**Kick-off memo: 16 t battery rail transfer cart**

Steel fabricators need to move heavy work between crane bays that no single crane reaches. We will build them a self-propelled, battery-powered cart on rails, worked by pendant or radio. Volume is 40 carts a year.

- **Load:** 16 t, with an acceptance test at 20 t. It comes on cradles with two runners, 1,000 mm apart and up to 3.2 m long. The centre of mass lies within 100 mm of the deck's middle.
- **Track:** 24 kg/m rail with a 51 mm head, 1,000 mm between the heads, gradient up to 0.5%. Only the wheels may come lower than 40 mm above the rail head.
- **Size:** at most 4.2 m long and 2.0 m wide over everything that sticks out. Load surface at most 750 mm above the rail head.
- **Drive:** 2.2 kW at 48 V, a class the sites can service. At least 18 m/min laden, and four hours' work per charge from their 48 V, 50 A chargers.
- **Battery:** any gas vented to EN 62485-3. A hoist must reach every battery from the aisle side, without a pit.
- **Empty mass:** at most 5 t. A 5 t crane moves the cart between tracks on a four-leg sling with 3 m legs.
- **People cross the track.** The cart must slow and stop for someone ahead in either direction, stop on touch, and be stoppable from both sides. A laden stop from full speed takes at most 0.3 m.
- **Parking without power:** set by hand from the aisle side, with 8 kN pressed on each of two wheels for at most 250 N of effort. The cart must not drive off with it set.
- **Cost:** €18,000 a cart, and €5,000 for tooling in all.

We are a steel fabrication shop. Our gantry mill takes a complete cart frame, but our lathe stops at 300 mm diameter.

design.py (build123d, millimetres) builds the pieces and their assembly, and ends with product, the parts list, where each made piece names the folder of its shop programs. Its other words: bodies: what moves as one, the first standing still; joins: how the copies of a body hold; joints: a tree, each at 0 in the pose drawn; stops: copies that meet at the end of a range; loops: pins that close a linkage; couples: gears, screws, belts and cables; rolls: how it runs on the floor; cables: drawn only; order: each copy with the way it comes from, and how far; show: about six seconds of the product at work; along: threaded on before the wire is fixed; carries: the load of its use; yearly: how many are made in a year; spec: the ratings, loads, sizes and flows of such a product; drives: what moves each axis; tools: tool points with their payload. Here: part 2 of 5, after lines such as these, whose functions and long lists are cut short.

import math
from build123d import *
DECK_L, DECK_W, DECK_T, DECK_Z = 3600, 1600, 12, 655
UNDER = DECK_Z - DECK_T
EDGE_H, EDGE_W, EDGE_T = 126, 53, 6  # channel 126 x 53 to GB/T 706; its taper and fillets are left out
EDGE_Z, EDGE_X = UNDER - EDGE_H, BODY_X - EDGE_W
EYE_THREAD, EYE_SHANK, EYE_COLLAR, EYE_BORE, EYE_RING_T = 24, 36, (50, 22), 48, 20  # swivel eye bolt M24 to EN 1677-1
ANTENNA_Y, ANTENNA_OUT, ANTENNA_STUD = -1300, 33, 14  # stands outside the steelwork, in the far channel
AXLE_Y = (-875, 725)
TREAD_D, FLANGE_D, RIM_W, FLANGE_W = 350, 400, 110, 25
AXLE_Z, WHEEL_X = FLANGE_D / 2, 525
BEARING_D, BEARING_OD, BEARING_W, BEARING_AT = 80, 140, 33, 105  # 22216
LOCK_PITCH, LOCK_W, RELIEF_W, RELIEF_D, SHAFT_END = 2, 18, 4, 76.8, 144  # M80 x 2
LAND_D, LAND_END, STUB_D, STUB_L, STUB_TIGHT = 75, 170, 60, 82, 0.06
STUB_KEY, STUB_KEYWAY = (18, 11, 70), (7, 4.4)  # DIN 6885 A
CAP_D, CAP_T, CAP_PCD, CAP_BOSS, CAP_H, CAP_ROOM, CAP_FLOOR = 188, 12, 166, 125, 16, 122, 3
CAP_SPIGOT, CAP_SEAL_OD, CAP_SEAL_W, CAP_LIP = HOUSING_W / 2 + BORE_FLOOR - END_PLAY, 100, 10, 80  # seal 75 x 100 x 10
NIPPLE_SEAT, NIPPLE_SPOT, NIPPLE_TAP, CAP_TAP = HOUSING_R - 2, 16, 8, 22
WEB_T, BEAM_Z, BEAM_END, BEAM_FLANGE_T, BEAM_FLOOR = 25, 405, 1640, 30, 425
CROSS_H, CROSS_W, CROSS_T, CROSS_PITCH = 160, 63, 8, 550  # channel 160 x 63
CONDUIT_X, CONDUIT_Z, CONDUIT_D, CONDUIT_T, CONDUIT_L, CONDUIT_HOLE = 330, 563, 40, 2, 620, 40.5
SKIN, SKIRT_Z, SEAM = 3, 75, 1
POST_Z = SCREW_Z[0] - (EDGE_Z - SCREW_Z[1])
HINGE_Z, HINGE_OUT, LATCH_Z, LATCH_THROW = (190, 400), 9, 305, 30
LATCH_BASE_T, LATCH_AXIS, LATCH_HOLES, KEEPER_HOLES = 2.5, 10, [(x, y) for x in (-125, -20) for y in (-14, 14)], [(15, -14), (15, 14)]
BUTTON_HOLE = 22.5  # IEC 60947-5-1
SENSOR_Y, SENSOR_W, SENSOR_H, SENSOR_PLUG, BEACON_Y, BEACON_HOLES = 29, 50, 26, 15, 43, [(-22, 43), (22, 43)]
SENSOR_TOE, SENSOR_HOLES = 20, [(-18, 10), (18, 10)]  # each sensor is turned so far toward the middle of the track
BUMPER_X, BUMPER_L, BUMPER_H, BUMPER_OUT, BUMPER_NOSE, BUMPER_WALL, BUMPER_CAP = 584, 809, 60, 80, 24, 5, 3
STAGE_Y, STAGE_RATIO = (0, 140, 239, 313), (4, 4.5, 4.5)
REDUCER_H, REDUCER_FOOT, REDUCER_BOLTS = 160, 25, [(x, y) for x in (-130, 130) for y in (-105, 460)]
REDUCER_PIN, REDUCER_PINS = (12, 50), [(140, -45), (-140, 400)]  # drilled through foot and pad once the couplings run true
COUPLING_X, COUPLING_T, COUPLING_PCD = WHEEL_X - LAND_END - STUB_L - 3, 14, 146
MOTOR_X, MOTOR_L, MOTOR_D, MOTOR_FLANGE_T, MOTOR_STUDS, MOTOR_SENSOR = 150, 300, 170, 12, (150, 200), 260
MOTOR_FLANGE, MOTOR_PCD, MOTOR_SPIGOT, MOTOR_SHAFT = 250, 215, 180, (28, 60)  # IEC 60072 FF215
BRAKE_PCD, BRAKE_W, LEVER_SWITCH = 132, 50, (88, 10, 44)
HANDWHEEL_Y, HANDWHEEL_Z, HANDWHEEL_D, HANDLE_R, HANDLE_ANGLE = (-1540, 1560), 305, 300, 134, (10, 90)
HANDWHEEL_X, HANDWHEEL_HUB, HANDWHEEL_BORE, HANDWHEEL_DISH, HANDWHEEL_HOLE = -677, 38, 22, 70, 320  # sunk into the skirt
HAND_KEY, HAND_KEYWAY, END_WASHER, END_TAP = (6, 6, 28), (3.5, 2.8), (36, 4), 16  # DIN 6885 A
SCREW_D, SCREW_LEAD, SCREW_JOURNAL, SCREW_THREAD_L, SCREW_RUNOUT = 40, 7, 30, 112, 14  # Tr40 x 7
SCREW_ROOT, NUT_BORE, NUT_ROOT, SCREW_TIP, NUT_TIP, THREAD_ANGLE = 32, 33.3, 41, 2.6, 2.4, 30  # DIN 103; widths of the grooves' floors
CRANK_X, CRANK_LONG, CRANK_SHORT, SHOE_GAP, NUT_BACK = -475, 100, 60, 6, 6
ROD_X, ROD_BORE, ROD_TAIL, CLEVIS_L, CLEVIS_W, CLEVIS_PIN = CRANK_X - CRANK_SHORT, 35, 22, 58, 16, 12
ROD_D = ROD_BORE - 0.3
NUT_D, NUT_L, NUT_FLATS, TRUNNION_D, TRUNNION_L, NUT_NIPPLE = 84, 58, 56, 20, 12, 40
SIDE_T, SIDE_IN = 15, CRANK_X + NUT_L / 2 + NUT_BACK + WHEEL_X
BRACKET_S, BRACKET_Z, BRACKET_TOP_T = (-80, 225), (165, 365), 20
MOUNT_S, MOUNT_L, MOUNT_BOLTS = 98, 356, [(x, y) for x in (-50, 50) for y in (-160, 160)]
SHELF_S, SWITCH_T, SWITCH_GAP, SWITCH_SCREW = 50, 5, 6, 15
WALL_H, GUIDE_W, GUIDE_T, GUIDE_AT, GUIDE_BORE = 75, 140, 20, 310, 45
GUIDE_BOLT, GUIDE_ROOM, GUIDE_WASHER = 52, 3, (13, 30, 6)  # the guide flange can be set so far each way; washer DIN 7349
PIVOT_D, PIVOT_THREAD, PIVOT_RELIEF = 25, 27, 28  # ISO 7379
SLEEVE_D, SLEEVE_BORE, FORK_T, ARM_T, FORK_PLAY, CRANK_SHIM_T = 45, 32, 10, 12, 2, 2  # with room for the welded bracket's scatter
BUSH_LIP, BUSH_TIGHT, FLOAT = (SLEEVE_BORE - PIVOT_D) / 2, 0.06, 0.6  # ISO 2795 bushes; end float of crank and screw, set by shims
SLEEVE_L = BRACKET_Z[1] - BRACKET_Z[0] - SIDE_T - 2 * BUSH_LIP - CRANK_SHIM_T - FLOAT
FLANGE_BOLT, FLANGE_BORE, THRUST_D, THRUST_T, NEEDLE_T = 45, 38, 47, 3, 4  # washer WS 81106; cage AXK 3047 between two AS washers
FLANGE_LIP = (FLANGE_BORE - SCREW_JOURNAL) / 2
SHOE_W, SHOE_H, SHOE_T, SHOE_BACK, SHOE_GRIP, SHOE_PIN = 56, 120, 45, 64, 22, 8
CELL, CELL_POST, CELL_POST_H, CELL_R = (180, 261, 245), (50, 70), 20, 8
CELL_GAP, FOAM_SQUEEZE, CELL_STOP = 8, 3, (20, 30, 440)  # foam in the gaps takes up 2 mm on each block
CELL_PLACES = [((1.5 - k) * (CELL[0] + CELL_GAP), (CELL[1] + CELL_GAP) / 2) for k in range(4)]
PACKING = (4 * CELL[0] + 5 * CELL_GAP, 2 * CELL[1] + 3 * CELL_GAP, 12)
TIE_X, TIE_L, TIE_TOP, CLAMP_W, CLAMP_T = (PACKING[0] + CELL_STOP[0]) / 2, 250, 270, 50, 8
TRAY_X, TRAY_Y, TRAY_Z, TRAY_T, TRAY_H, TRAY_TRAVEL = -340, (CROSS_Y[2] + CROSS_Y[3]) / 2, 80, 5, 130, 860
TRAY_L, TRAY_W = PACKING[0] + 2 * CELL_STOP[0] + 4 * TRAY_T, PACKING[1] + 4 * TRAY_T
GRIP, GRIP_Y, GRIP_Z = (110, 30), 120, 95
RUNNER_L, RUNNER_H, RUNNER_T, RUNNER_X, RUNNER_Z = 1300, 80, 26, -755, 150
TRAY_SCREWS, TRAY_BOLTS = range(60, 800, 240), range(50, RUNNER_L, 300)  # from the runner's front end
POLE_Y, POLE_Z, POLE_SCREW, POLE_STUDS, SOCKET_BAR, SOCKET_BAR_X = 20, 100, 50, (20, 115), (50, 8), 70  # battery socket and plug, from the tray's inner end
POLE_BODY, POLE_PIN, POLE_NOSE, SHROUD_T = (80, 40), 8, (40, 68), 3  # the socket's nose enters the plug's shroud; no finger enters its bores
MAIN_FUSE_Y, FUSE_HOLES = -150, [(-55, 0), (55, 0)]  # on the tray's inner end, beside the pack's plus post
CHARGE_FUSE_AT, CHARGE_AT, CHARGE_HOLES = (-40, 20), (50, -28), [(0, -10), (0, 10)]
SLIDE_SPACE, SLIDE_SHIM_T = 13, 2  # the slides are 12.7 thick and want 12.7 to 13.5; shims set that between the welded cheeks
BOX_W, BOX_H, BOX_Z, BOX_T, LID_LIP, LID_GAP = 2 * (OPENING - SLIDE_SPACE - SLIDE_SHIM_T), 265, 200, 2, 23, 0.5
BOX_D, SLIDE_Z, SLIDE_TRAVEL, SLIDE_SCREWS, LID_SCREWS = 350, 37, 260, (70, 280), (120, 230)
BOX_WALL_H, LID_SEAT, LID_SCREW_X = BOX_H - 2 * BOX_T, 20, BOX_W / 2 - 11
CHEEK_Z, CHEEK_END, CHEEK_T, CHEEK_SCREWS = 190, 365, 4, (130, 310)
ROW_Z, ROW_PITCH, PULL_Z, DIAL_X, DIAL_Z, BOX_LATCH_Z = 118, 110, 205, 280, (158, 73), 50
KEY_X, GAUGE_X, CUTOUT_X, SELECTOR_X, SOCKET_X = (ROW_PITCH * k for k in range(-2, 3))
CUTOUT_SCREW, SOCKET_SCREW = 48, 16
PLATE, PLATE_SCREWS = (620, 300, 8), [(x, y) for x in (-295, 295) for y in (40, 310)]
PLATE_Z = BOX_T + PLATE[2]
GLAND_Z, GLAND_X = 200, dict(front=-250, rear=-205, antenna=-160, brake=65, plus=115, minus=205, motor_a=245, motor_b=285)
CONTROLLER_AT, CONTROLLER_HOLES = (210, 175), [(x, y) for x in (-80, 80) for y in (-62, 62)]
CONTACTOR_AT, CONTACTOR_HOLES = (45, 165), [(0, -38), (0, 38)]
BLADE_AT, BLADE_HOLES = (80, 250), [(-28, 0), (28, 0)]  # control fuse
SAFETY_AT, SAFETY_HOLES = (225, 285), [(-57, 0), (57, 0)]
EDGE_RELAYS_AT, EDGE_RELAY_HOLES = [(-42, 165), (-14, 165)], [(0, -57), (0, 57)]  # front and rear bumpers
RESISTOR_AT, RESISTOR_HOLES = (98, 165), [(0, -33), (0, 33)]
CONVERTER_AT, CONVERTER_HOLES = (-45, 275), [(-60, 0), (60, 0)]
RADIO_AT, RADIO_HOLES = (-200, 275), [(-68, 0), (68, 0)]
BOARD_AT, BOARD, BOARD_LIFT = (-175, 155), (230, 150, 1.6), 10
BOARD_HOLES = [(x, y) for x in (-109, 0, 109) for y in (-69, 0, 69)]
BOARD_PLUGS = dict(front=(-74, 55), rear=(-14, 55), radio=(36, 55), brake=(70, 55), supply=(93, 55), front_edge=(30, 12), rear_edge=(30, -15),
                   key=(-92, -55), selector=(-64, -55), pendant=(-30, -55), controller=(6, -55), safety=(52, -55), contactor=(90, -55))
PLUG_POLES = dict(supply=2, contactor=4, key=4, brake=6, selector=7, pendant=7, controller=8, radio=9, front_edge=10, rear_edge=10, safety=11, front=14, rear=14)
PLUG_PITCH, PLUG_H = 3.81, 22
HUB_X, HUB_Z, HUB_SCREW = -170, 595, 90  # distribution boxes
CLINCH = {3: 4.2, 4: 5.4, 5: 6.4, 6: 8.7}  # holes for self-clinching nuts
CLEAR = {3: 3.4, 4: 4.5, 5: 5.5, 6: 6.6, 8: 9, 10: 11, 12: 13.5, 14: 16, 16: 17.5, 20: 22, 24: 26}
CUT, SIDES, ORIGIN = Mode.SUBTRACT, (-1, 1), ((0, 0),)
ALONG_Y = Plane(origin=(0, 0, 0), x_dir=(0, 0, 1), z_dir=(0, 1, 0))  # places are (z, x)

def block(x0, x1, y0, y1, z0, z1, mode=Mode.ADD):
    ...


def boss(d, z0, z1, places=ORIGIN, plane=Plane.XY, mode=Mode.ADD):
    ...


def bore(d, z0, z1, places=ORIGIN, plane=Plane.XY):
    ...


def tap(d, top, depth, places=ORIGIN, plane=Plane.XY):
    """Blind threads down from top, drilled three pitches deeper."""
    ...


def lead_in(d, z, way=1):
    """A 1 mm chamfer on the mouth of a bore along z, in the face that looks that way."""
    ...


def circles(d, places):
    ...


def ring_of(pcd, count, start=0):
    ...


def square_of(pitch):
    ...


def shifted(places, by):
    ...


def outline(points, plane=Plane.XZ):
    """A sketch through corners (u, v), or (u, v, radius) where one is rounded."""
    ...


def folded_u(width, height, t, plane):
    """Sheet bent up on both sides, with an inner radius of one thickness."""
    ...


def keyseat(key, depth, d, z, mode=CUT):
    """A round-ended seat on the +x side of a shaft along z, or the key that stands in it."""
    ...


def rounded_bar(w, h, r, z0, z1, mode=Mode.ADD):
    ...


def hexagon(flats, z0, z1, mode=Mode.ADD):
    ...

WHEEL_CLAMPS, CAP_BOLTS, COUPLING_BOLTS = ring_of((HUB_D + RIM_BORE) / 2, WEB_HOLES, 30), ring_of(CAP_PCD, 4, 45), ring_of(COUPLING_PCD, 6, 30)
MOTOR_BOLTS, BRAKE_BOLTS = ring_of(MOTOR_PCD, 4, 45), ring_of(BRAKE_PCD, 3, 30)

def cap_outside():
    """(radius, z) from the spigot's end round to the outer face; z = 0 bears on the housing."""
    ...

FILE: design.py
def make_blind_cap():
    with BuildPart() as p:
        revolve(outline([(0, CAP_FLOOR), (CAP_ROOM / 2, CAP_FLOOR), (CAP_ROOM / 2, -CAP_SPIGOT), *cap_outside(), (0, CAP_H)]), Axis.Z)
        bore(CLEAR[10], 0, CAP_T, CAP_BOLTS)
    return p.part


def make_through_cap():
    with BuildPart() as p:
        revolve(outline([(CAP_LIP / 2, CAP_FLOOR), (CAP_ROOM / 2, CAP_FLOOR), (CAP_ROOM / 2, -CAP_SPIGOT), *cap_outside(), (CAP_SEAL_OD / 2 + 1, CAP_H),
                         (CAP_SEAL_OD / 2, CAP_H - 1), (CAP_SEAL_OD / 2, CAP_H - CAP_SEAL_W), (CAP_LIP / 2, CAP_H - CAP_SEAL_W)]), Axis.Z)
        bore(CLEAR[10], 0, CAP_T, CAP_BOLTS)
    return p.part


# ---------------------------------------------------------------- parking brakes
def make_bracket_side():
    (back, front), (low, high) = BRACKET_S, (z - HANDWHEEL_Z for z in BRACKET_Z)
    with BuildPart() as p:
        extrude(outline([(back, high), (back, -45, 15), (SHELF_S - 25, low, 15), (front, low), (front, high)], Plane.XY), SIDE_T / 2, both=True)
        Hole(THRUST_D / 2 + 2)
        bore(12, -SIDE_T, SIDE_T, [(side * FLANGE_BOLT, 0) for side in SIDES])
    return p.part


def oval_flange(seat, bolt, hole):
    """Its bush goes in from +z. It centres itself on the shaft before its two bolts are tightened."""
    tip, waist = bolt + 2.6 * hole, seat / 2 + 23
    with BuildPart() as p:
        extrude(outline([(-tip, 0, 16), (0, -waist, 34), (tip, 0, 16), (0, waist, 34)], Plane.XY), GUIDE_T / 2, both=True)
        Hole(seat / 2)
        lead_in(seat, GUIDE_T / 2)
        bore(hole, -GUIDE_T, GUIDE_T, [(side * bolt, 0) for side in SIDES])
    return p.part


def make_bearing_flange():
    return oval_flange(FLANGE_BORE, FLANGE_BOLT, CLEAR[12])


def make_guide_flange():
    return oval_flange(GUIDE_BORE, GUIDE_BOLT, 12 + 2 * GUIDE_ROOM)


def make_bracket_top():
    with BuildPart() as p:
        with BuildSketch():
            RectangleRounded(2 * (SIDE_IN + SIDE_T) + 30, MOUNT_L, 10)
            circles(CLEAR[12], MOUNT_BOLTS)
            circles(20, [(CRANK_X + WHEEL_X, CRANK_LONG - MOUNT_S)])
        extrude(amount=BRACKET_TOP_T / 2, both=True)
    return p.part


def make_bracket_shelf():
    with BuildPart() as p:
        block(-SIDE_IN, SIDE_IN, SHELF_S - CRANK_LONG, BRACKET_S[1] - GUIDE_T - CRANK_LONG, -SIDE_T / 2, SIDE_T / 2)
        bore(PIVOT_D, -SIDE_T, SIDE_T, [(CRANK_X + WHEEL_X, 0)])
        bore(CLEVIS_PIN + 10, -SIDE_T, SIDE_T, [(ROD_X + WHEEL_X, 0)])  # the clevis pin is driven in through this
        tap(5, CRANK_LONG - SHELF_S, 10, [(ROD_X + WHEEL_X + side * SWITCH_SCREW, 0) for side in SIDES], Plane.XZ)
    return p.part


def make_guide_wall():
    with BuildPart() as p:
        block(-SIDE_IN - WHEEL_X - ROD_X, SIDE_IN - WHEEL_X - ROD_X, BRACKET_Z[0] - AXLE_Z, BRACKET_Z[0] + WALL_H - AXLE_Z, -GUIDE_T / 2, GUIDE_T / 2)
        Hole(GUIDE_BORE / 2)
        for side in SIDES:
            lead_in(GUIDE_BORE, side * GUIDE_T / 2, side)
    return p.part


def make_switch_plate():
    half, low = SWITCH_SCREW + 9, BRACKET_Z[0] - AXLE_Z
    with BuildPart() as p:
        extrude(outline([(-half, low - 2, 3), (half, low - 2, 3), (half, 20, 8), (-half, 20, 8)], Plane.XY), SWITCH_T / 2, both=True)
        Hole(9.25)
        bore(CLEAR[5], -SWITCH_T, SWITCH_T, [(side * SWITCH_SCREW, low + SIDE_T / 2) for side in SIDES])
    return p.part


def make_crank_sleeve():
    seat, half = SLEEVE_BORE / 2, SLEEVE_L / 2
    end = [(SLEEVE_D / 2, half), (seat + 0.5, half), (seat, half - 0.5)]
    with BuildPart() as p:
        revolve(outline(end + [(r, -z) for r, z in end[::-1]]), Axis.Z)
    return p.part


def crank_plate(reach, tip_r, t):
    """An arm along x, from a hub that slides on the sleeve."""
    hub_r = SLEEVE_D / 2 + 10
    lean = math.asin((hub_r - tip_r) / reach)
    u, v = math.sin(lean), math.cos(lean)
    with BuildPart() as p:
        with BuildSketch():
            with BuildLine():
                ThreePointArc((hub_r * u, hub_r * v), (-hub_r, 0), (hub_r * u, -hub_r * v))
                Line((hub_r * u, -hub_r * v), (reach + tip_r * u, -tip_r * v))
                ThreePointArc((reach + tip_r * u, -tip_r * v), (reach + tip_r, 0), (reach + tip_r * u, tip_r * v))
                Line((reach + tip_r * u, tip_r * v), (hub_r * u, hub_r * v))
            make_face()
            Circle(SLEEVE_D / 2 + 0.2, mode=CUT)
        extrude(amount=t / 2, both=True)
    return p.part


def make_crank_fork():
    blank = crank_plate(CRANK_LONG, 25, FORK_T)
    with BuildPart() as p:
        add(blank)
        with BuildSketch():
            with Locations((CRANK_LONG + 18, 0)):
                SlotCenterToCenter(40, TRUNNION_D + 0.3)
        extrude(amount=FORK_T, both=True, mode=CUT)
    return p.part


def make_crank_arm():
    blank = crank_plate(CRANK_SHORT, 20, ARM_T)
    with BuildPart() as p:
        add(blank)
        with BuildSketch():
            with Locations((CRANK_SHORT, 0)):
                SlotCenterToCenter(3, CLEVIS_PIN + 0.3)
        extrude(amount=ARM_T, both=True, mode=CUT)
    return p.part


SCREW_SHOULDER = SIDE_IN + SIDE_T - FLANGE_LIP - NEEDLE_T - THRUST_T - FLOAT / 2
SCREW_SEAT = -HANDWHEEL_X - WHEEL_X
SCREW_END = SCREW_SEAT + HANDWHEEL_HUB - 1
NUT_AT = -CRANK_X - WHEEL_X
SCREW_PHASE = (NUT_AT + SCREW_LEAD * (0.5 - sum(HANDLE_ANGLE) / 720)) % SCREW_LEAD  # where each groove passes +x
NUT_PHASE = SCREW_LEAD * (HANDLE_ANGLE[0] - HANDLE_ANGLE[1]) / 720


def trapezoid_thread(floor_d, tip, deep, phase, start, end):
    """Cuts the turns of a right-hand groove that begin between two heights; deep is negative in a nut."""
    r, flare = floor_d / 2, tip / 2 + abs(deep) * math.tan(math.radians(THREAD_ANGLE / 2))
    section = outline([(r, -tip / 2), (r + deep, -flare), (r + deep, flare), (r, tip / 2)])
    with BuildLine(mode=Mode.PRIVATE) as path:
        Helix(SCREW_LEAD, SCREW_LEAD, r)
    turn = sweep(section, path.line, is_frenet=True, mode=Mode.PRIVATE)
    for k in range(math.ceil((start - phase) / SCREW_LEAD), math.floor((end - phase) / SCREW_LEAD) + 1):
        add(Pos(0, 0, phase + k * SCREW_LEAD) * turn, mode=CUT)


def screw_profile():
    """(radius, z), with z = 0 under the middle of the beam and +z toward the handwheel."""
    thread, root, journal, seat = SCREW_D / 2, SCREW_ROOT / 2 - 0.2, SCREW_JOURNAL / 2 - 0.05, HANDWHEEL_BORE / 2 - 0.02
    tail, runout = -SIDE_IN - SIDE_T - GUIDE_T, SCREW_THREAD_L - SCREW_SHOULDER
    return [(journal - 1, tail), (journal, tail + 1), (journal, -SCREW_SHOULDER), (thread - 2, -SCREW_SHOULDER), (thread, 2 - SCREW_SHOULDER),
            (thread, runout), (root, runout), (root, runout + SCREW_RUNOUT), (thread, runout + SCREW_RUNOUT),
            (thread, SCREW_SHOULDER), (journal, SCREW_SHOULDER), (journal, SCREW_SEAT - 1), (journal - 1, SCREW_SEAT),
            (seat, SCREW_SEAT), (seat, SCREW_END - 1), (seat - 1, SCREW_END)]


def make_brake_screw():
    profile = screw_profile()
    with BuildPart() as p:
        revolve(outline([(0, profile[0][1]), *profile, (0, SCREW_END)]), Axis.Z)
        trapezoid_thread(SCREW_ROOT, SCREW_TIP, 4.5, SCREW_PHASE, -SCREW_SHOULDER - 1.5 * SCREW_LEAD, SCREW_THREAD_L - SCREW_SHOULDER + SCREW_TIP)
        keyseat(HAND_KEY, HAND_KEYWAY[0], HANDWHEEL_BORE, SCREW_SEAT + HANDWHEEL_HUB / 2)
        tap(8, SCREW_END, END_TAP)
    return p.part


def make_brake_nut():
    with BuildPart() as p:
        Cylinder(NUT_D / 2, NUT_L)
        block(-NUT_FLATS / 2, NUT_FLATS / 2, -NUT_D, NUT_D, -NUT_L, NUT_L, Mode.INTERSECT)
        boss(TRUNNION_D, -NUT_FLATS / 2 - TRUNNION_L, NUT_FLATS / 2 + TRUNNION_L, plane=Plane.YZ)
        Hole(NUT_BORE / 2)
        bore(NIPPLE_SPOT, NUT_NIPPLE, NUT_D, plane=ALONG_Y)
        bore(6, NUT_NIPPLE - NIPPLE_TAP, NUT_NIPPLE, plane=ALONG_Y)
        bore(5, 0, NUT_NIPPLE, plane=ALONG_Y)
        trapezoid_thread(NUT_ROOT, NUT_TIP, -4.5, NUT_PHASE, -NUT_L / 2 - 1.5 * SCREW_LEAD, NUT_L / 2 + SCREW_TIP)
    return p.part


def rod_length(end):
    """From the clevis pin to the rod's tip in the shoe."""
    return abs(HANDWHEEL_Y[end] - AXLE_Y[end]) - CRANK_LONG - TREAD_D / 2 - SHOE_GAP - SHOE_T + SHOE_GRIP


def rod_profile(end):
    r, tip = ROD_D / 2, rod_length(end)
    return [(r - 1, -ROD_TAIL), (r, 1 - ROD_TAIL), (r, tip - 1), (r - 1, tip)]


def push_rod(end):
    with BuildPart() as p:
        revolve(outline([(0, -ROD_TAIL), *rod_profile(end), (0, rod_length(end))]), Axis.Z)
        with BuildSketch(Plane.XZ):
            with Locations((0, -ROD_TAIL)):
                SlotOverall(2 * CLEVIS_L, CLEVIS_W, rotation=90)
        extrude(amount=ROD_D, both=True, mode=CUT)
        bore(CLEVIS_PIN, -ROD_D, ROD_D, plane=Plane.YZ)
        bore(SHOE_PIN, -ROD_D, ROD_D, [(rod_length(end) - SHOE_GRIP / 2, 0)], ALONG_Y)
    return p.part


def make_front_rod():
    return push_rod(0)


def make_rear_rod():
    return push_rod(1)


def make_brake_shoe():
    """Its back lies on y = 0 and its face has the tread's radius; the rod pushes on the floor of its socket."""
    with BuildPart() as p:
        extrude(outline([(-SHOE_BACK / 2, 0), (SHOE_BACK / 2, 0), (SHOE_H / 2, 30), (SHOE_H / 2, 2 * SHOE_T), (-SHOE_H / 2, 2 * SHOE_T), (-SHOE_H / 2, 30)], Plane.XY), SHOE_W / 2, both=True)
        bore(TREAD_D, -SHOE_W, SHOE_W, [(0, SHOE_T + TREAD_D / 2)])
        bore(ROD_BORE, 0, SHOE_GRIP, plane=ALONG_Y)
        chamfer(p.faces().sort_by(Axis.Y)[0].inner_wires()[0].edges(), 1)
        bore(SHOE_PIN, -SHOE_W, SHOE_W, [(0, SHOE_GRIP / 2)])
    return p.part


def make_end_washer():
    with BuildPart() as p:
        boss(END_WASHER[0], 0, END_WASHER[1])
        Hole(CLEAR[8] / 2)
    return p.part


# ---------------------------------------------------------------- battery tray and control drawer
def make_battery_tray():
    """The runners are screwed to its long walls; it has two grips at the door, and the main fuse and the socket at its inner end."""
    t, end = TRAY_T, TRAY_L / 2
    with BuildPart() as p:
        extrude(folded_u(TRAY_W, TRAY_H, t, Plane.YZ), end - 3 * t, both=True)
        extrude(folded_u(TRAY_L, TRAY_H, t, Plane.XZ), TRAY_W / 2 - 3 * t, both=True)
        bore(CLEAR[8], -TRAY_W, TRAY_W, [(RUNNER_Z - TRAY_Z, RUNNER_X - TRAY_X + x) for x in TRAY_SCREWS], ALONG_Y)
        bore(6, end - t, end, [(side * POLE_SCREW, POLE_Z) for side in SIDES], Plane.YZ)
        bore(5, end - t, end, shifted(FUSE_HOLES, (MAIN_FUSE_Y, POLE_Z)), Plane.YZ)
        with BuildSketch(Plane.YZ.offset(-end)):
            with Locations(*[(side * GRIP_Y, GRIP_Z) for side in SIDES]):
                RectangleRounded(*GRIP, 12)
        extrude(amount=t, mode=CUT)
    return p.part


def make_battery_stop():
    with BuildPart() as p:
        Box(*CELL_STOP)
        bore(8, -CELL_STOP[1], CELL_STOP[1], plane=ALONG_Y)
    return p.part


def make_battery_packing():
    """A foam grid, squeezed between the blocks and against the stops."""
    with BuildPart() as p:
        with BuildSketch():
            Rectangle(PACKING[0] + FOAM_SQUEEZE, PACKING[1])
            with Locations(*[(x, side * y) for x, y in CELL_PLACES for side in SIDES]):
                RectangleRounded(CELL[0] - FOAM_SQUEEZE, CELL[1] - FOAM_SQUEEZE, CELL_R, mode=CUT)
        extrude(amount=PACKING[2])
    return p.part


def make_clamp_bar():
    with BuildPart() as p:
        with BuildSketch():
            RectangleRounded(2 * TIE_X + 30, CLAMP_W, 6)
            circles(CLEAR[8], [(side * TIE_X, 0) for side in SIDES])
        extrude(amount=CLAMP_T)
    return p.part


def make_box_shell():
    """Face, floor and back in one sheet."""
    face = [(BUTTON_HOLE, [(ROW_Z, KEY_X), (ROW_Z, SELECTOR_X)]), (52.5, [(ROW_Z, GAUGE_X)]), (12, [(ROW_Z, CUTOUT_X)]), (24.5, [(ROW_Z, SOCKET_X)]),
            (CLEAR[5], [(ROW_Z, CUTOUT_X + side * CUTOUT_SCREW) for side in SIDES]), (CLINCH[3], shifted(square_of(2 * SOCKET_SCREW), (ROW_Z, SOCKET_X))),
            (CLEAR[8], [(PULL_Z, 0)]), (10.5, [(z, DIAL_X) for z in DIAL_Z]), (CLEAR[4], [(BOX_LATCH_Z + y, -BOX_W / 2 - x) for x, y in LATCH_HOLES])]
    with BuildPart() as p:
        extrude(folded_u(BOX_D, BOX_WALL_H, BOX_T, Plane.YZ.shift_origin((0, BOX_D / 2, 0))), BOX_W / 2, both=True)
        for d, places in face:
            bore(d, 0, BOX_T, places, ALONG_Y)
        bore(16.5, BOX_D - BOX_T, BOX_D, [(GLAND_Z, x) for x in GLAND_X.values()], ALONG_Y)
        bore(CLEAR[5], 0, BOX_T, PLATE_SCREWS)
    return p.part


def make_box_side():
    """Its outer face lies on z = 0; the top is folded inward to carry the lid."""
    t, top, middle = BOX_T, BOX_H - BOX_T, BOX_D / 2
    with BuildPart() as p:
        extrude(outline([(t, 0), (top, 0, 2 * t), (top, LID_SEAT), (top - t, LID_SEAT), (top - t, t, t), (t, t)], Plane.YZ), middle - t, both=True)
        fillet(p.edges().filter_by(Axis.Z).group_by(Axis.Y)[0], t)
        bore(CLEAR[5], 0, t, [(y - middle, SLIDE_Z) for y in SLIDE_SCREWS])
        bore(CLINCH[4], top - t, top, [(BOX_W / 2 - LID_SCREW_X, y - middle) for y in LID_SCREWS], ALONG_Y)
    return p.part


def make_box_lid():
    """Drawn upside down: its top lies on z = 0."""
    t, width, depth = BOX_T, BOX_W + 2 * (BOX_T + LID_GAP), BOX_D + 2 * (BOX_T + LID_GAP)
    with BuildPart() as p:
        extrude(folded_u(depth, LID_LIP, t, Plane.YZ), width / 2 - 2 * t, both=True)
        extrude(folded_u(width, LID_LIP, t, Plane.XZ), depth / 2 - 2 * t, both=True)
        bore(CLEAR[4], 0, t, [(side * LID_SCREW_X, BOX_D / 2 - y) for side in SIDES for y in LID_SCREWS])
    return p.part


def make_backplate():
    zero = (0, -BOX_D / 2)
    with BuildPart() as p:
        with BuildSketch():
            RectangleRounded(PLATE[0], PLATE[1], 6)
            circles(5, shifted(PLATE_SCREWS + UNIT_SCREWS, zero))
            circles(3, shifted(shifted(BOARD_HOLES, BOARD_AT), zero))
        extrude(amount=PLATE[2])
    return p.part


UNIT_SCREWS = [place for holes, centre in ((CONTROLLER_HOLES, CONTROLLER_AT), (CONTACTOR_HOLES, CONTACTOR_AT), (BLADE_HOLES, BLADE_AT),
                                           (CONVERTER_HOLES, CONVERTER_AT), (RADIO_HOLES, RADIO_AT), (SAFETY_HOLES, SAFETY_AT),
                                           (RESISTOR_HOLES, RESISTOR_AT), *((EDGE_RELAY_HOLES, centre) for centre in EDGE_RELAYS_AT))
               for place in shifted(holes, centre)]


def make_relay_board():
    with BuildPart() as p:
        block(-BOARD[0] / 2, BOARD[0] / 2, -BOARD[1] / 2, BOARD[1] / 2, 0, BOARD[2])
        bore(3.2, 0, BOARD[2], BOARD_HOLES)
    return p.part


# ---------------------------------------------------------------- bought: fasteners and machine parts
HEX = {4: (7, 2.8, 3.2), 8: (13, 5.3, 6.8), 10: (16, 6.4, 8.4), 12: (18, 7.5, 10.8), 16: (24, 10, 14.8), 20: (30, 12.5, 18)}
BUTTON = {3: (5.7, 1.65, 2), 4: (7.6, 2.2, 2.5), 5: (9.5, 2.75, 3), 6: (10.5, 3.3, 4), 8: (14, 4.4, 5)}


def make_hex_bolt(d, length):
    with BuildPart() as p:
        hexagon(HEX[d][0], 0, HEX[d][1])
        boss(d, -length, 0)
    return p.part

def make_button_screw(d, length):
    head, high, socket = BUTTON[d]
    with BuildPart() as p:
        with BuildSketch(Plane.XZ):
            with BuildLine():
                Polyline((socket * 0.6, high), (0, high), (0, -length), (d / 2, -length), (d / 2, 0), (head / 2, 0), (head / 2, high * 0.15))
                RadiusArc((head / 2, high * 0.15), (socket * 0.6, high), -head * 0.5)
            make_face()
        revolve(axis=Axis.Z)
        hexagon(socket, high * 0.4, high, CUT)
    return p.part


def make_cap_screw(d, length):
    head, socket = {4: (7, 3), 6: (10, 5), 8: (13, 6), 12: (18, 10)}[d]
    with BuildPart() as p:
        boss(head, 0, d)
        boss(d, -length, 0)
        hexagon(socket, d / 2, d, CUT)
    return p.part


def make_nut(d, flats=None, high=None):
    with BuildPart() as p:
        hexagon(flats or HEX[d][0], 0, high or HEX[d][2])
        Hole(d / 2)
    return p.part


def make_insert_nut(d):
    with BuildPart() as p:
        hexagon(HEX[d][0], 0, HEX[d][2])
        boss(0.9 * HEX[d][0], 0, {4: 5, 8: 9.2, 10: 11.4, 12: 14.4}[d])
        Hole(d / 2)
    return p.part


def make_clinch_nut(d):
    body, high = {3: (6.3, 1.5), 4: (7.9, 2), 5: (8.7, 2), 6: (11, 4)}[d]
    with BuildPart() as p:
        boss(body, 0, high)
        boss(CLINCH[d], -0.9, 0)
        Hole(d / 2)
    return p.part


def make_eye_bolt():  # its ring swivels on the bolt; drawn as one piece
    with BuildPart() as p:
        boss(EYE_THREAD, -EYE_SHANK, 0)
        boss(EYE_COLLAR[0], 0, EYE_COLLAR[1])
        with Locations(Pos(0, 0, EYE_COLLAR[1] + EYE_BORE / 2 + 1) * Rot(90, 0, 0)):
            Torus((EYE_BORE + EYE_RING_T) / 2, EYE_RING_T / 2)
    return p.part


def make_deck_plug():
    """Lies flush with the deck, and is prised out by its slot."""
    with BuildPart() as p:
        boss(CLEAR[EYE_THREAD] + BUSH_TIGHT, 0, DECK_T)
        chamfer(p.edges().sort_by(Axis.Z)[0], 0.5)
        bore(CLEAR[EYE_THREAD] - 3, 0, DECK_T - 4)
        block(-5, 5, -1, 1, DECK_T - 2.5, DECK_T, CUT)
    return p.part


def make_spring_pin(d, length):
    """As it sits in its hole; free, it is half a millimetre larger."""
    with BuildPart() as p:
        Cylinder((d + BUSH_TIGHT) / 2, length)
        chamfer(p.edges(), d / 14)
        Hole(0.3 * d)
        block(0, d, -0.5, 0.5, -length, length, CUT)
    return p.part


def make_ring(inner, outer, high):
    with BuildPart() as p:
        boss(outer, 0, high)
        Hole(inner / 2)
    return p.part


def make_pin(d, z0, z1):
    with BuildPart() as p:
        boss(d, z0, z1)
        chamfer(p.edges(), d / 14)
    return p.part


def make_key(key):
    with BuildPart() as p:
        keyseat(key, 0, 0, 0, Mode.ADD)
    return p.part


def make_bearing_inner():
    """The inner ring with its two rows of rollers."""
    half = BEARING_W / 2
    with BuildPart() as p:
        revolve(outline([(BEARING_D / 2, -half), (50, -half), (50, 2 - half), (61.95, 2 - half), (61.95, -1.5), (52, -1.5), (52, 1.5),
                         (61.95, 1.5), (61.95, half - 2), (50, half - 2), (50, half), (BEARING_D / 2, half)]), Axis.Z)
    return p.part


def make_bearing_outer():
    half = BEARING_W / 2
    with BuildPart() as p:
        revolve(outline([(BEARING_OD / 2, -half), (BEARING_OD / 2, half), (60, half), (60, half - 1.95), (62, half - 1.95), (62, 1.95 - half), (60, 1.95 - half), (60, -half)]), Axis.Z)
    return p.part


def make_lock_nut():
    with BuildPart() as p:
        revolve(outline([(BEARING_D / 2, 0), (47.5, 0), (52.5, 4), (52.5, LOCK_W), (BEARING_D / 2, LOCK_W)]), Axis.Z)
        with PolarLocations(52.5, 4):
            Box(7, 8, 3 * LOCK_W, mode=CUT)
    return p.part


def make_lip_seal(inner, outer, high):
    with BuildPart() as p:
        revolve(outline([(inner / 2 + 2, 0), (outer / 2, 0), (outer / 2, high), (outer / 2 - 3, high), (outer / 2 - 3, 3), (inner / 2 + 4, 3),
                         (inner / 2 + 4, high - 2), (inner / 2, high - 2), (inner / 2, high - 4)]), Axis.Z)
    return p.part


def make_grease_nipple():
    with BuildPart() as p:
        boss(6, -5, 0)
        block(-4.5, 4.5, -4.5, 4.5, 0, 12)
        revolve(outline([(4, 7), (4, 9.2), (9, 9.2), (10.5, 10.2), (14, 9), (14, 7)]), Axis((0, 0, 7), (1, 0, 0)))
    return p.part


def make_flanged_bush(inner, outer, length):
    """ISO 2795: the flange is as thick as the wall, and stands out as far."""
    lip = (outer - inner) / 2
    with BuildPart() as p:
        boss(outer + BUSH_TIGHT, lip - length, 0)
        boss(outer + 2 * lip, 0, lip)
        Hole(inner / 2)
    return p.part


def make_pivot_screw():
    length = BRACKET_Z[1] - BRACKET_Z[0]
    with BuildPart() as p:
        boss(36, 0, 16)
        boss(PIVOT_D - 0.04, -length, 0)
        boss(20, -length - PIVOT_THREAD, -length)
        hexagon(12, 8, 16, CUT)
    return p.part


def make_handwheel():
    """Dished, with three flat spokes; z = 0 is the back of the hub, and the handle stands at +x."""
    r, dish = HANDWHEEL_D / 2, HANDWHEEL_DISH
    with BuildPart() as p:
        revolve(outline([(0, 0), (25, 0), (28, 12), (28, HANDWHEEL_HUB, 4), (0, HANDWHEEL_HUB)]), Axis.Z)
        revolve(outline([(r - 17, dish - 11, 5), (r, dish - 11, 8), (r, dish + 11, 8), (r - 17, dish + 11, 5)]), Axis.Z)
        for turn in (0, 120, 240):
            for radius, z, width, thick in ((20, 22, 32, 16), (r - 10, dish - 1, 22, 10)):
                with BuildSketch(Plane(Rot(0, 0, turn) * Pos(radius, 0, z) * Plane.YZ.location)):
                    RectangleRounded(width, thick, 3)
            loft(ruled=True)
        boss(28, dish - 9, dish + 13, [(HANDLE_R, 0)])
        bore(10, dish - 3, dish + 13, [(HANDLE_R, 0)])
        bore(HANDWHEEL_BORE, 0, HANDWHEEL_HUB)
        block(0, HANDWHEEL_BORE / 2 + HAND_KEYWAY[1], -HAND_KEY[0] / 2, HAND_KEY[0] / 2, 0, HANDWHEEL_HUB, CUT)
    return p.part


def make_handle():
    """Drawn folded, as its spring holds it: the grip lies toward the hub, and is swung out to turn the wheel."""
    with BuildPart() as p:
        boss(10, -13, 0)
        boss(24, 0, 22)
        revolve(outline([(-115, 12), (-115, 23, 5), (-8, 20), (-8, 12)]), Axis((0, 0, 12), (1, 0, 0)))
    return p.part


def make_hinge_pin():
    """z is up, the door lies toward +x and the outside toward +y."""
    with BuildPart() as p:
        revolve(outline([(0, -40), (8, -40, 7), (8, 0), (4, 0), (4, 24), (3, 25), (0, 25)]), Axis.Z)
        block(-18, -2, -HINGE_OUT, 4 - HINGE_OUT, -33, -1)
    return p.part


def make_hinge_cap():
    with BuildPart() as p:
        revolve(outline([(0, 40), (8, 40, 7), (8, 0), (4.05, 0), (4.05, 27), (0, 27)]), Axis.Z)
        block(2, 18, -HINGE_OUT, 4 - HINGE_OUT, 1, 33)
    return p.part


def latch_barrel(start, end, holes, play):
    """x runs toward the keeper, from the door's edge; z stands out of the door."""
    with BuildPart() as p:
        block(start, end, -20, 20, 0, LATCH_BASE_T)
        block(start, end, -5, 5, 0, LATCH_AXIS)
        boss(14, start, end, [(0, LATCH_AXIS)], Plane.YZ)
        bore(10 + play, start, end, [(0, LATCH_AXIS)], Plane.YZ)
        bore(CLEAR[4], 0, LATCH_BASE_T, holes)
        if start < 0:
            block(-47.5, -52.5 - LATCH_THROW, -2.6, 2.6, LATCH_AXIS, 2 * LATCH_AXIS, CUT)
    return p.part


def make_latch_base():
    return latch_barrel(-140, -2, LATCH_HOLES, 0.2)


def make_latch_keeper():
    return latch_barrel(4, 26, KEEPER_HOLES, 1)


def make_latch_bolt():
    with BuildPart() as p:
        boss(10, -108, LATCH_THROW - 3, [(0, LATCH_AXIS)], Plane.YZ)
        chamfer(p.edges(), 1)
        boss(5, LATCH_AXIS, 24, [(-50, 0)])
        with Locations((-50, 0, 26)):
            Sphere(5.5)
    return p.part


def make_slide_outer():
    """x runs in from the drawer's face, z from the cheek toward the drawer."""
    with BuildPart() as p:
        block(4, BOX_D + 4, -22.5, 22.5, 0, 11)
        block(4, BOX_D, -17.05, 17.05, 4, 11, CUT)
        block(4, BOX_D, -19.05, 19.05, 5.95, 9.05, CUT)
        block(BOX_D - SLIDE_TRAVEL - 12, BOX_D - SLIDE_TRAVEL - 6, -5, 5, 4, 7)
        bore(5, 0, 4, [(y, 0) for y in CHEEK_SCREWS])
    return p.part


def make_slide_inner():
    with BuildPart() as p:
        block(4, BOX_D, -17, 17, 6, SLIDE_SPACE)
        block(4, BOX_D, -19, 19, 6, 9)
        block(4, BOX_D - 6, -12, 12, 6, 8.5, CUT)
        bore(5, 8.5, SLIDE_SPACE, [(y, 0) for y in SLIDE_SCREWS])
    return p.part


def make_runner_outer():
    """x runs in from the door, z from the carrier toward the tray."""
    stop = RUNNER_L - TRAY_TRAVEL - 10
    with BuildPart() as p:
        block(0, RUNNER_L + 6, -RUNNER_H / 2, RUNNER_H / 2, 0, 22)
        block(0, RUNNER_L, -28.05, 28.05, 8, 22, CUT)
        block(0, RUNNER_L, -32.05, 32.05, 11.95, 17.05, CUT)
        block(stop - 10, stop, -10, 10, 8, 15)
        bore(8, 0, 8, [(x, 0) for x in TRAY_BOLTS])
    return p.part


def make_runner_inner():
    with BuildPart() as p:
        block(0, RUNNER_L, -28, 28, 12, RUNNER_T)
        block(0, RUNNER_L, -32, 32, 12, 17)
        block(0, RUNNER_L - 10, -18, 18, 12, 16, CUT)
        block(-18, 0, -10, 10, 18, 24)  # lever of the lock
        bore(8, 16, RUNNER_T, [(x, 0) for x in TRAY_SCREWS])
    return p.part


# ---------------------------------------------------------------- bought: drive, with z along the axle and x toward the motor
STAGE_JOURNAL = (65, 45, 32, 25)


def make_reducer_case():
    foot = REDUCER_H - REDUCER_FOOT
    with BuildPart() as p:
        for inset, mode in ((0, Mode.ADD), (9, CUT)):
            extrude(outline([(inset - 127, foot + 5 - inset), (inset - 127, inset - 127, 126 - inset), (400 - inset, inset - 102, 90 - inset), (400 - inset, foot + 5 - inset)], Plane.XY), 100 - inset, both=True, mode=mode)
        block(-135, 490, foot, REDUCER_H, -155, 155)
        for side in SIDES:
            for x, d, out in zip(STAGE_Y, (150, 104, 76, 66), (125, 112, 112, 112)):
                boss(d, side * 91, side * out, [(x, 0)])
            for x in STAGE_Y[:3]:
                block(x - 6, x + 6, 0, foot, side * 95, side * 110)
        boss(130, 95, MOTOR_X, [(STAGE_Y[3], 0)])
        boss(MOTOR_FLANGE, MOTOR_X - 18, MOTOR_X, [(STAGE_Y[3], 0)])
        boss(24, 395, 408, [(90, 0)], Plane.YZ)  # filler plug
        boss(24, -108, -95, [(0, -104)])  # drain plug, at the floor of the sump
        bore(STAGE_JOURNAL[0] + 0.1, -130, 130)
        for x, d in zip(STAGE_Y[1:], STAGE_JOURNAL[1:]):
            bore(d + 0.1, -104.1, 104.1, [(x, 0)])
        bore(44.1, 91, MOTOR_X, [(STAGE_Y[3], 0)])
        bore(MOTOR_SPIGOT, MOTOR_X - 5, MOTOR_X, [(STAGE_Y[3], 0)])
        bore(12, MOTOR_X - 18, MOTOR_X, shifted(MOTOR_BOLTS, (STAGE_Y[3], 0)))
        bore(CLEAR[16], foot, REDUCER_H, REDUCER_BOLTS, ALONG_Y)
        bore(REDUCER_PIN[0], foot, REDUCER_H, REDUCER_PINS, ALONG_Y)
    return p.part


def gear_sizes(stage):
    """Pitch diameters of the wheel and the pinion between two shafts, less a little room."""
    pinion = 2 * (STAGE_Y[stage + 1] - STAGE_Y[stage]) / (1 + STAGE_RATIO[stage])
    return pinion * STAGE_RATIO[stage] - 0.5, pinion - 0.5


def make_reducer_output():
    with BuildPart() as p:
        boss(STAGE_JOURNAL[0], 3 + STUB_L - COUPLING_X, COUPLING_X - STUB_L - 3)
        boss(80, -90.9, 90.9)
        boss(STUB_D + STUB_TIGHT, 3 - COUPLING_X, COUPLING_X - 3)
        boss(gear_sizes(0)[0], -85, -25)
        for side in SIDES:
            block(0, side * (STUB_D / 2 + 4), -STUB_KEY[0] / 2, STUB_KEY[0] / 2, side * (COUPLING_X - 9), side * (COUPLING_X - 9 - STUB_KEY[2]))
    return p.part


def make_reducer_slow_shaft():
    with BuildPart() as p:
        boss(STAGE_JOURNAL[1], -104, 104)
        boss(gear_sizes(0)[1], -88, -22)
        boss(gear_sizes(1)[0], -15, 25)
    return p.part


def make_reducer_fast_shaft():
    with BuildPart() as p:
        boss(STAGE_JOURNAL[2], -104, 104)
        boss(gear_sizes(1)[1], -18, 28)
        boss(gear_sizes(2)[0], 35, 65)
    return p.part


def make_reducer_input():
    with BuildPart() as p:
        boss(STAGE_JOURNAL[3], -104, 91)
        boss(gear_sizes(2)[1], 32, 68)
        boss(44, 78, MOTOR_X - 6)
        boss(52, 84, 90.9)
        bore(MOTOR_SHAFT[0], MOTOR_X - MOTOR_SHAFT[1] - 2, MOTOR_X)
        block(0, MOTOR_SHAFT[0] / 2 + 3.3, -4, 4, MOTOR_X - MOTOR_SHAFT[1] - 2, MOTOR_X, CUT)
    return p.part


def make_coupling_half():
    """A crowned hub in its toothed sleeve, which slides back to let the reducer in."""
    with BuildPart() as p:
        revolve(outline([(STUB_D / 2, 3), (45, 3), (45, 0), (84, 0), (85, 1), (85, COUPLING_T), (58, COUPLING_T, 3), (58, 62), (52, 68), (43, 68),
                         (43, STUB_L + 3), (STUB_D / 2 + 1, STUB_L + 3), (STUB_D / 2, STUB_L + 2)]), Axis.Z)
        block(0, STUB_D / 2 + STUB_KEYWAY[1], -STUB_KEY[0] / 2, STUB_KEY[0] / 2, 0, STUB_L + 3, CUT)
        bore(10.5, 0, COUPLING_T, COUPLING_BOLTS)
    return p.part


def make_motor_stator():
    """Flange, yoke, pole magnets, brush cover and two terminal studs."""
    r, spigot, rim = MOTOR_D / 2, MOTOR_SPIGOT / 2 - 0.02, MOTOR_FLANGE / 2
    with BuildPart() as p:
        revolve(outline([(0, -4), (spigot, -4), (spigot, 0), (rim, 0), (rim, MOTOR_FLANGE_T), (r - 10, MOTOR_FLANGE_T), (r - 10, 55), (r - 7, 58), (r - 7, 215),
                         (r, 215), (r, 275), (r - 7, 275), (r - 7, MOTOR_L), (0, MOTOR_L)]), Axis.Z)
        bore(132, 22, MOTOR_L - 22)
        boss(132, 65, 205)
        bore(105, 65, 205)
        Hole(15.05)
        block(-22, 22, r - 10, r + 5, MOTOR_STUDS[0] - 20, MOTOR_STUDS[1] + 15)
        boss(14, r, r + 25, [(z, 0) for z in MOTOR_STUDS], ALONG_Y)
        boss(12, r - 2, r + 12, [(MOTOR_SENSOR, 0)], ALONG_Y)  # socket of the thermal switch
        bore(14.5, 0, MOTOR_FLANGE_T, MOTOR_BOLTS)
        bore(6, MOTOR_L - 14, MOTOR_L, BRAKE_BOLTS)
    return p.part


def make_motor_rotor():
    with BuildPart() as p:
        boss(30, 0, MOTOR_L + 2)
        boss(38, 22.1, MOTOR_L - 22.1)
        boss(103, 65, 205)
        boss(70, 220, 265)  # commutator
        boss(24, 0, MOTOR_L + 24)
        boss(MOTOR_SHAFT[0], -MOTOR_SHAFT[1], 0)
        block(0, MOTOR_SHAFT[0] / 2 + 3, -4, 4, 5 - MOTOR_SHAFT[1], -5)
        block(0, 15, -4, 4, MOTOR_L + 4, MOTOR_L + 22)
    return p.part


def make_brake_body():
    """Friction plate, armature, spring-loaded magnet, and the release lever with the switch that watches it."""
    with BuildPart() as p:
        boss(150, 0, BRAKE_W)
        bore(116, 4, 14)
        Hole(21)
        bore(CLEAR[6], 0, BRAKE_W, BRAKE_BOLTS)
        boss(10, 70, 150, [(0, 30)], Plane.YZ)
        boss(18, 140, 175, [(0, 30)], Plane.YZ)
        boss(14, 70, 88, [(35, 0)], ALONG_Y)  # coil socket
        block(70, LEVER_SWITCH[0] + 12, -LEVER_SWITCH[1], LEVER_SWITCH[1], 38, BRAKE_W)
        boss(4, 34, 38, [(LEVER_SWITCH[0], 0)])  # its plunger
    return p.part


def make_brake_disc():
    with BuildPart() as p:
        boss(114, 4.1, 13.9)
        boss(40, 2, 24)
        Hole(12)
        block(0, 15.3, -4, 4, 0, 24, CUT)
    return p.part


# ---------------------------------------------------------------- bought: electrics
def make_battery():
    top, eyes = CELL[2], [side * (CELL[0] / 2 - 25) for side in SIDES]
    with BuildPart() as p:
        rounded_bar(CELL[0], CELL[1], CELL_R, 0, top)
        boss(18, top, top + CELL_POST_H, [(side * CELL_POST[0], CELL_POST[1]) for side in SIDES])
        boss(22, top, top + 4, [(0, y) for y in (-70, -20, 30)])
        for x in eyes:
            block(x - 6, x + 6, -22, 22, top, top + 18)
            block(x - 6, x + 6, -12, 12, top, top + 11, CUT)
    return p.part


def make_battery_socket():
    """x = 0 bears on the tray's inner end. The live contacts lie deep in the nose, and their leads enter through insulated collars."""
    poles, (w, h), (root, tip) = [(side * POLE_Y, 0) for side in SIDES], POLE_BODY, POLE_NOSE
    inset = SHROUD_T + 0.5
    with BuildPart() as p:
        block(root, tip, inset - w / 2, w / 2 - inset, inset - h / 2, h / 2 - inset)
        chamfer(p.edges().group_by(Axis.X)[-1], 4)
        block(0, root, -w / 2, w / 2, -h / 2, h / 2)
        block(0, 6, -POLE_SCREW - 10, POLE_SCREW + 10, -h / 2, h / 2)
        boss(14, h / 2, h / 2 + STUD_H, [(POLE_STUDS[0], y) for y, z in poles])
        bore(POLE_PIN + 0.05, root, tip, poles, Plane.YZ)
        bore(CLEAR[6], 0, 6, [(side * POLE_SCREW, 0) for side in SIDES], Plane.YZ)
    return p.part


def make_battery_plug():
    """Hangs under the socket bar and is dead once the tray is out. It floats on its flange, and its shroud finds the socket's nose before the pins meet it."""
    poles, (w, h), (mouth, floor) = [(side * POLE_Y, 0) for side in SIDES], POLE_BODY, (x + 2 for x in POLE_NOSE)
    with BuildPart() as p:
        boss(POLE_PIN, mouth + 6, floor, poles, Plane.YZ)
        chamfer(p.edges().group_by(Axis.X)[0], 1.5)
        block(floor, POLE_STUDS[1] + 15, -w / 2, w / 2, -h / 2, h / 2)
        with BuildSketch(Plane.YZ.offset(mouth)):
            Rectangle(w, h)
            Rectangle(w - 2 * SHROUD_T, h - 2 * SHROUD_T, mode=CUT)
        extrude(amount=floor - mouth)
        for side in SIDES:
            block(SOCKET_BAR_X - 20, SOCKET_BAR_X + 20, side * w / 2, side * (POLE_SCREW + 10), h / 2 - 6, h / 2)
        boss(14, h / 2, h / 2 + STUD_H, [(POLE_STUDS[1], y) for y, z in poles])
        bore(CLEAR[6], h / 2 - 6, h / 2, [(SOCKET_BAR_X, side * POLE_SCREW) for side in SIDES])
    return p.part


def make_charge_plug():
    with BuildPart() as p:
        block(-24, 24, -18, 18, 0, 16)
        for side in SIDES:
            block(6, 24, side * 2, side * 15, 3, 13, CUT)
        bore(CLEAR[4], 0, 16, CHARGE_HOLES)
    return p.part


def footed_case(width, depth, high, holes):
    """A potted or moulded case on a flat foot, which screws hold to a plate."""
    with BuildPart() as p:
        rounded_bar(max(width, 2 * max(x for x, y in holes) + 14), max(depth, 2 * max(y for x, y in holes) + 14), 4, 0, 4)
        rounded_bar(width, depth, 6, 4, high)
        chamfer(p.edges().group_by(Axis.Z)[-1], 2)
        bore(CLEAR[5], 0, 4, holes)
    return p.part


CONTROLLER_H, CONTACTOR_H, FUSE_H, BLADE_H, CONVERTER_H, RADIO_H, SAFETY_H, RESISTOR_H, STUD_H = 62, 92, 28, 26, 36, 46, 114, 18, 14
CONTROLLER_STUDS = dict(plus=-60, **{lead: GLAND_X[lead] - CONTROLLER_AT[0] for lead in ("minus", "motor_a", "motor_b")})
CONTROLLER_PLUG, CONTACTOR_STUD, FUSE_STUD, CUTOUT_STUD = (0, -36), 17, 30, 18
MAIN_FUSE_H, FUSE_COLLAR = 40, (28, 22)  # where its leads enter


def make_controller():
    case = footed_case(180, 106, CONTROLLER_H, CONTROLLER_HOLES)
    with BuildPart() as p:
        add(case)
        boss(16, CONTROLLER_H, CONTROLLER_H + STUD_H, [(x, 20) for x in CONTROLLER_STUDS.values()])
        block(-45, 45, CONTROLLER_PLUG[1] - 8, CONTROLLER_PLUG[1] + 8, CONTROLLER_H, CONTROLLER_H + STUD_H)
    return p.part


def make_contactor():
    case = footed_case(62, 54, CONTACTOR_H, CONTACTOR_HOLES)
    with BuildPart() as p:
        add(case)
        boss(14, CONTACTOR_H, CONTACTOR_H + STUD_H, [(side * CONTACTOR_STUD, 0) for side in SIDES])
        block(-39, -31, -8, 8, 50, 62)  # coil tabs
    return p.part


def make_main_fuse():
    """Link and studs lie under a closed cover; the two leads enter from above, through collars."""
    case = footed_case(90, 36, MAIN_FUSE_H, FUSE_HOLES)
    with BuildPart() as p:
        add(case)
        boss(16, 0, FUSE_COLLAR[0], [(FUSE_COLLAR[1], side * FUSE_STUD) for side in SIDES], ALONG_Y)
    return p.part


def make_charge_fuse():
    case = footed_case(90, 36, FUSE_H, FUSE_HOLES)
    with BuildPart() as p:
        add(case)
        boss(14, FUSE_H, FUSE_H + STUD_H, [(side * FUSE_STUD, 0) for side in SIDES])
        block(-16, 16, -11, 11, FUSE_H, FUSE_H + 9)
    return p.part


def make_control_fuse():
    case = footed_case(44, 20, BLADE_H, BLADE_HOLES)
    with BuildPart() as p:
        add(case)
        block(-9.5, 9.5, -2.5, 2.5, BLADE_H, BLADE_H + 8)
    return p.part


def make_antenna():
    with BuildPart() as p:
        revolve(outline([(0, -ANTENNA_STUD), (3, -ANTENNA_STUD), (3, 0), (6, 0), (6, 14), (4.5, 16), (4, 70, 3), (0, 70)]), Axis.Z)
    return p.part


def make_converter():
    case = footed_case(104, 70, CONVERTER_H, CONVERTER_HOLES)
    with BuildPart() as p:
        add(case)
        with Locations((0, 0, CONVERTER_H)), GridLocations(9, 1, 7, 1):
            Box(4, 80, 12, mode=CUT)
    return p.part


def make_radio():
    return footed_case(120, 72, RADIO_H, RADIO_HOLES)


def make_safety_relay():
    return footed_case(100, 22.5, SAFETY_H, SAFETY_HOLES)


def make_edge_relay():
    return footed_case(22.5, 100, SAFETY_H, EDGE_RELAY_HOLES)


def make_precharge_resistor():
    return footed_case(16, 50, RESISTOR_H, RESISTOR_HOLES)


def make_spacer_stud():
    with BuildPart() as p:
        hexagon(5.5, 0, BOARD_LIFT)
        boss(3, -5, 0)
        bore(3, 3, BOARD_LIFT)
    return p.part


def make_gland():
    with BuildPart() as p:
        revolve(outline([(0, -8), (8, -8), (8, 1), (7.6, 1), (7.6, 5.5), (10.6, 5.5), (10.6, 19), (7.6, 25), (0, 25)]), Axis.Z)
        hexagon(19, 0, 3.5)
        bore(10, -8, 25)
    return p.part


def make_grommet():
    r = CONDUIT_HOLE / 2
    with BuildPart() as p:
        revolve(outline([(r - 5, -3), (r, -3), (r + 1.5, -1), (r + 1.5, 0), (r, 0), (r, CROSS_T), (r + 3, CROSS_T), (r + 3, CROSS_T + 3), (r - 5, CROSS_T + 3)]), Axis.Z)
    return p.part


def make_cable_bush(inner, outer, length):
    with BuildPart() as p:
        revolve(outline([(inner / 2, -2, 0.8), (outer / 2 + 2.5, -2, 0.8), (outer / 2 + 2.5, 0), (outer / 2, 0), (outer / 2, length), (inner / 2, length)]), Axis.Z)
    return p.part


def make_plug(poles):
    """A header with its keyed screw-terminal plug."""
    half = poles * PLUG_PITCH / 2
    with BuildPart() as p:
        block(-half - 0.7, half + 0.7, -3, 4.2, 0, 9)
        block(-half - 0.4, half + 0.4, -4, 7, 9, PLUG_H)
        bore(2.8, 5, 7, [(15, (k + 0.5) * PLUG_PITCH - half) for k in range(poles)], ALONG_Y)
    return p.part


HUB_PORTS, HUB_H = [(x, y) for y in (12, -12) for x in (-56, -28, 0, 28, 56)], 34


def make_distribution_box():
    with BuildPart() as p:
        rounded_bar(2 * HUB_SCREW + 16, 52, 6, 0, 4)
        rounded_bar(156, 52, 6, 4, 22)
        boss(14, 22, HUB_H, HUB_PORTS)
        bore(CLEAR[5], 0, 4, [(side * HUB_SCREW, 0) for side in SIDES])
    return p.part


def make_sensor():
    """Emitter and receiver look toward -y."""
    half, axis = SENSOR_W / 2, SENSOR_H / 2
    with BuildPart() as p:
        block(-half, half, -half, half, 0, SENSOR_H)
        boss(16, -half - 2, -half, [(axis, side * 11) for side in SIDES], ALONG_Y)
        boss(12, half, half + SENSOR_PLUG, [(axis, 0)], ALONG_Y)
        bore(CLEAR[4], 0, SENSOR_H, SENSOR_HOLES)
    return p.part


def make_beacon_base():
    with BuildPart() as p:
        boss(68, 0, 14)
        boss(58, 14, 20)
        boss(10, 30, 42, [(7, 0)], ALONG_Y)
        bore(4, 0, 9, shifted(BEACON_HOLES, (0, -BEACON_Y)))
    return p.part


def make_beacon_lens():
    """The sounder's slots run round a band at its foot."""
    with BuildPart() as p:
        revolve(outline([(34, 14), (34, 34), (32, 36), (31, 62, 8), (0, 62), (0, 60), (29, 60, 6), (29, 14)]), Axis.Z)
        with PolarLocations(31, 16):
            block(-5, 5, -3.5, 3.5, 23, 31, CUT)
    return p.part


def make_ribbon_switch():
    with BuildPart() as p:
        block(-10, 10, 0, 10, 8 - BUMPER_L / 2, BUMPER_L / 2 - 8)
    return p.part


def make_proximity_switch():
    with BuildPart() as p:
        boss(18, -50, 0)
        boss(12, -62, -50)
    return p.part


def make_stop_button():
    """Panel devices stand on the panel's outer face, with z outward."""
    with BuildPart() as p:
        revolve(outline([(0, -16), (11, -16), (11, 0), (15, 0), (15, 28), (25, 30), (25, 42, 4), (0, 44)]), Axis.Z)
    return p.part


def make_stop_contact():
    with BuildPart() as p:
        rounded_bar(32, 42, 3, -SKIN - 42, -SKIN)
        bore(22, -SKIN - 16, 0)
    return p.part


def make_key_switch():
    with BuildPart() as p:
        revolve(outline([(0, -45), (10.5, -45), (10.5, -16), (11, -16), (11, 0), (16, 0), (16, 12), (14, 22), (0, 22)]), Axis.Z)
        block(-1.1, 1.1, -4.1, 4.1, 0, 22, CUT)
    return p.part


def make_keys():
    """One key in the lock, and its twin on the ring."""
    with BuildPart() as p:
        block(-1, 1, -4, 4, 0, 28)
        boss(26, -1, 1, [(0, 38), (-38, 43)], Plane.YZ)
        block(-1, 1, -78, -48, 39, 47)
        bore(6, -1, 1, [(0, 44)], Plane.YZ)
        with Locations(Plane.XY.offset(43).location * Pos(0, -19)):
            Torus(11, 1)
    return p.part


def make_gauge():
    with BuildPart() as p:
        revolve(outline([(0, -45), (26, -45), (26, 0), (41, 0), (41, 3), (37, 7), (32, 7), (31, 4), (0, 4)]), Axis.Z)
    return p.part


def make_cutout():
    with BuildPart() as p:
        block(-35, 35, -35, 35, -BOX_T - 72, -BOX_T)
        block(-CUTOUT_SCREW - 8, CUTOUT_SCREW + 8, -12, 12, -BOX_T - 8, -BOX_T)
        boss(10, -BOX_T, 32)
        boss(14, 35, 35 + STUD_H, [(-45, side * CUTOUT_STUD) for side in SIDES], ALONG_Y)
        bore(5, -BOX_T - 8, 0, [(side * CUTOUT_SCREW, 0) for side in SIDES])
    return p.part


def make_cutout_knob():
    with BuildPart() as p:
        revolve(outline([(5, 18), (17, 18), (19, 24), (15, 34), (27, 38), (27, 48, 5), (0, 50), (0, 32), (5, 32)]), Axis.Z)
    return p.part


def make_selector():
    with BuildPart() as p:
        revolve(outline([(0, -50), (10.5, -50), (10.5, -16), (11, -16), (11, 0), (18, 0), (18, 9), (14, 11), (14, 16), (0, 16)]), Axis.Z)
        rounded_bar(9, 32, 3, 14, 28)
    return p.part


def make_socket():
    with BuildPart() as p:
        rounded_bar(42, 42, 4, 0, 3)
        boss(24, -20, 10)
        boss(32, 10, 26)
        bore(CLEAR[3], 0, 3, square_of(2 * SOCKET_SCREW))
    return p.part


def make_potentiometer():
    with BuildPart() as p:
        boss(28, -BOX_T - 18, -BOX_T)
        boss(10, -BOX_T, 7)
        boss(6, 7, 20)
    return p.part


def make_dial():
    with BuildPart() as p:
        revolve(outline([(11, 1), (22, 1), (22, 3), (16, 7), (14, 26), (0, 26), (0, 20), (2.995, 20), (2.995, 9), (11, 9)]), Axis.Z)
    return p.part


def make_dial_cap():
    with BuildPart() as p:
        boss(22, 26, 28)
    return p.part


def make_pull_knob():
    with BuildPart() as p:
        boss(52, 24, 40)
        bore(20, 24, 40, ring_of(62, 5, 90))
        boss(24, 0, 24)
        boss(8, -14, 0)
    return p.part


# ---------------------------------------------------------------- where the copies stand
X, Y, Z = Vector(1, 0, 0), Vector(0, 1, 0), Vector(0, 0, 1)


def lying(origin, x, y):
    return Plane(origin=origin, x_dir=x, z_dir=x.cross(y)).location


def facing(origin, z, x=None):
    return Plane(origin=origin, z_dir=z, x_dir=x).location


def point(place, *local):
    return tuple((place * Pos(*local)).position)


def at_brake(end, x, s, z):
    return x, HANDWHEEL_Y[end] - SIDES[end] * s, z


def on_face(x, z):
    return BOX * lying((x, 0, z), X, Z)


def on_plate(place, z=0):
    return BOX * Pos(*place, PLATE_Z + z)


def on_board(plug):
    return on_plate(BOARD_AT, BOARD_LIFT + BOARD[2]) * Pos(*BOARD_PLUGS[plug])


def plugs_of(poles):
    return [on_board(plug) for plug in PLUG_POLES if PLUG_POLES[plug] == poles]


ENDS, FLIP = (0, 1), Rot(180, 0, 0)
EDGE_MID, POST_MID, BEAM_MID = UNDER - EDGE_H / 2, (POST_Z + EDGE_Z) / 2, (UNDER + BEAM_FLOOR) / 2
CORNERS = [(i, j) for j in SIDES for i in SIDES]
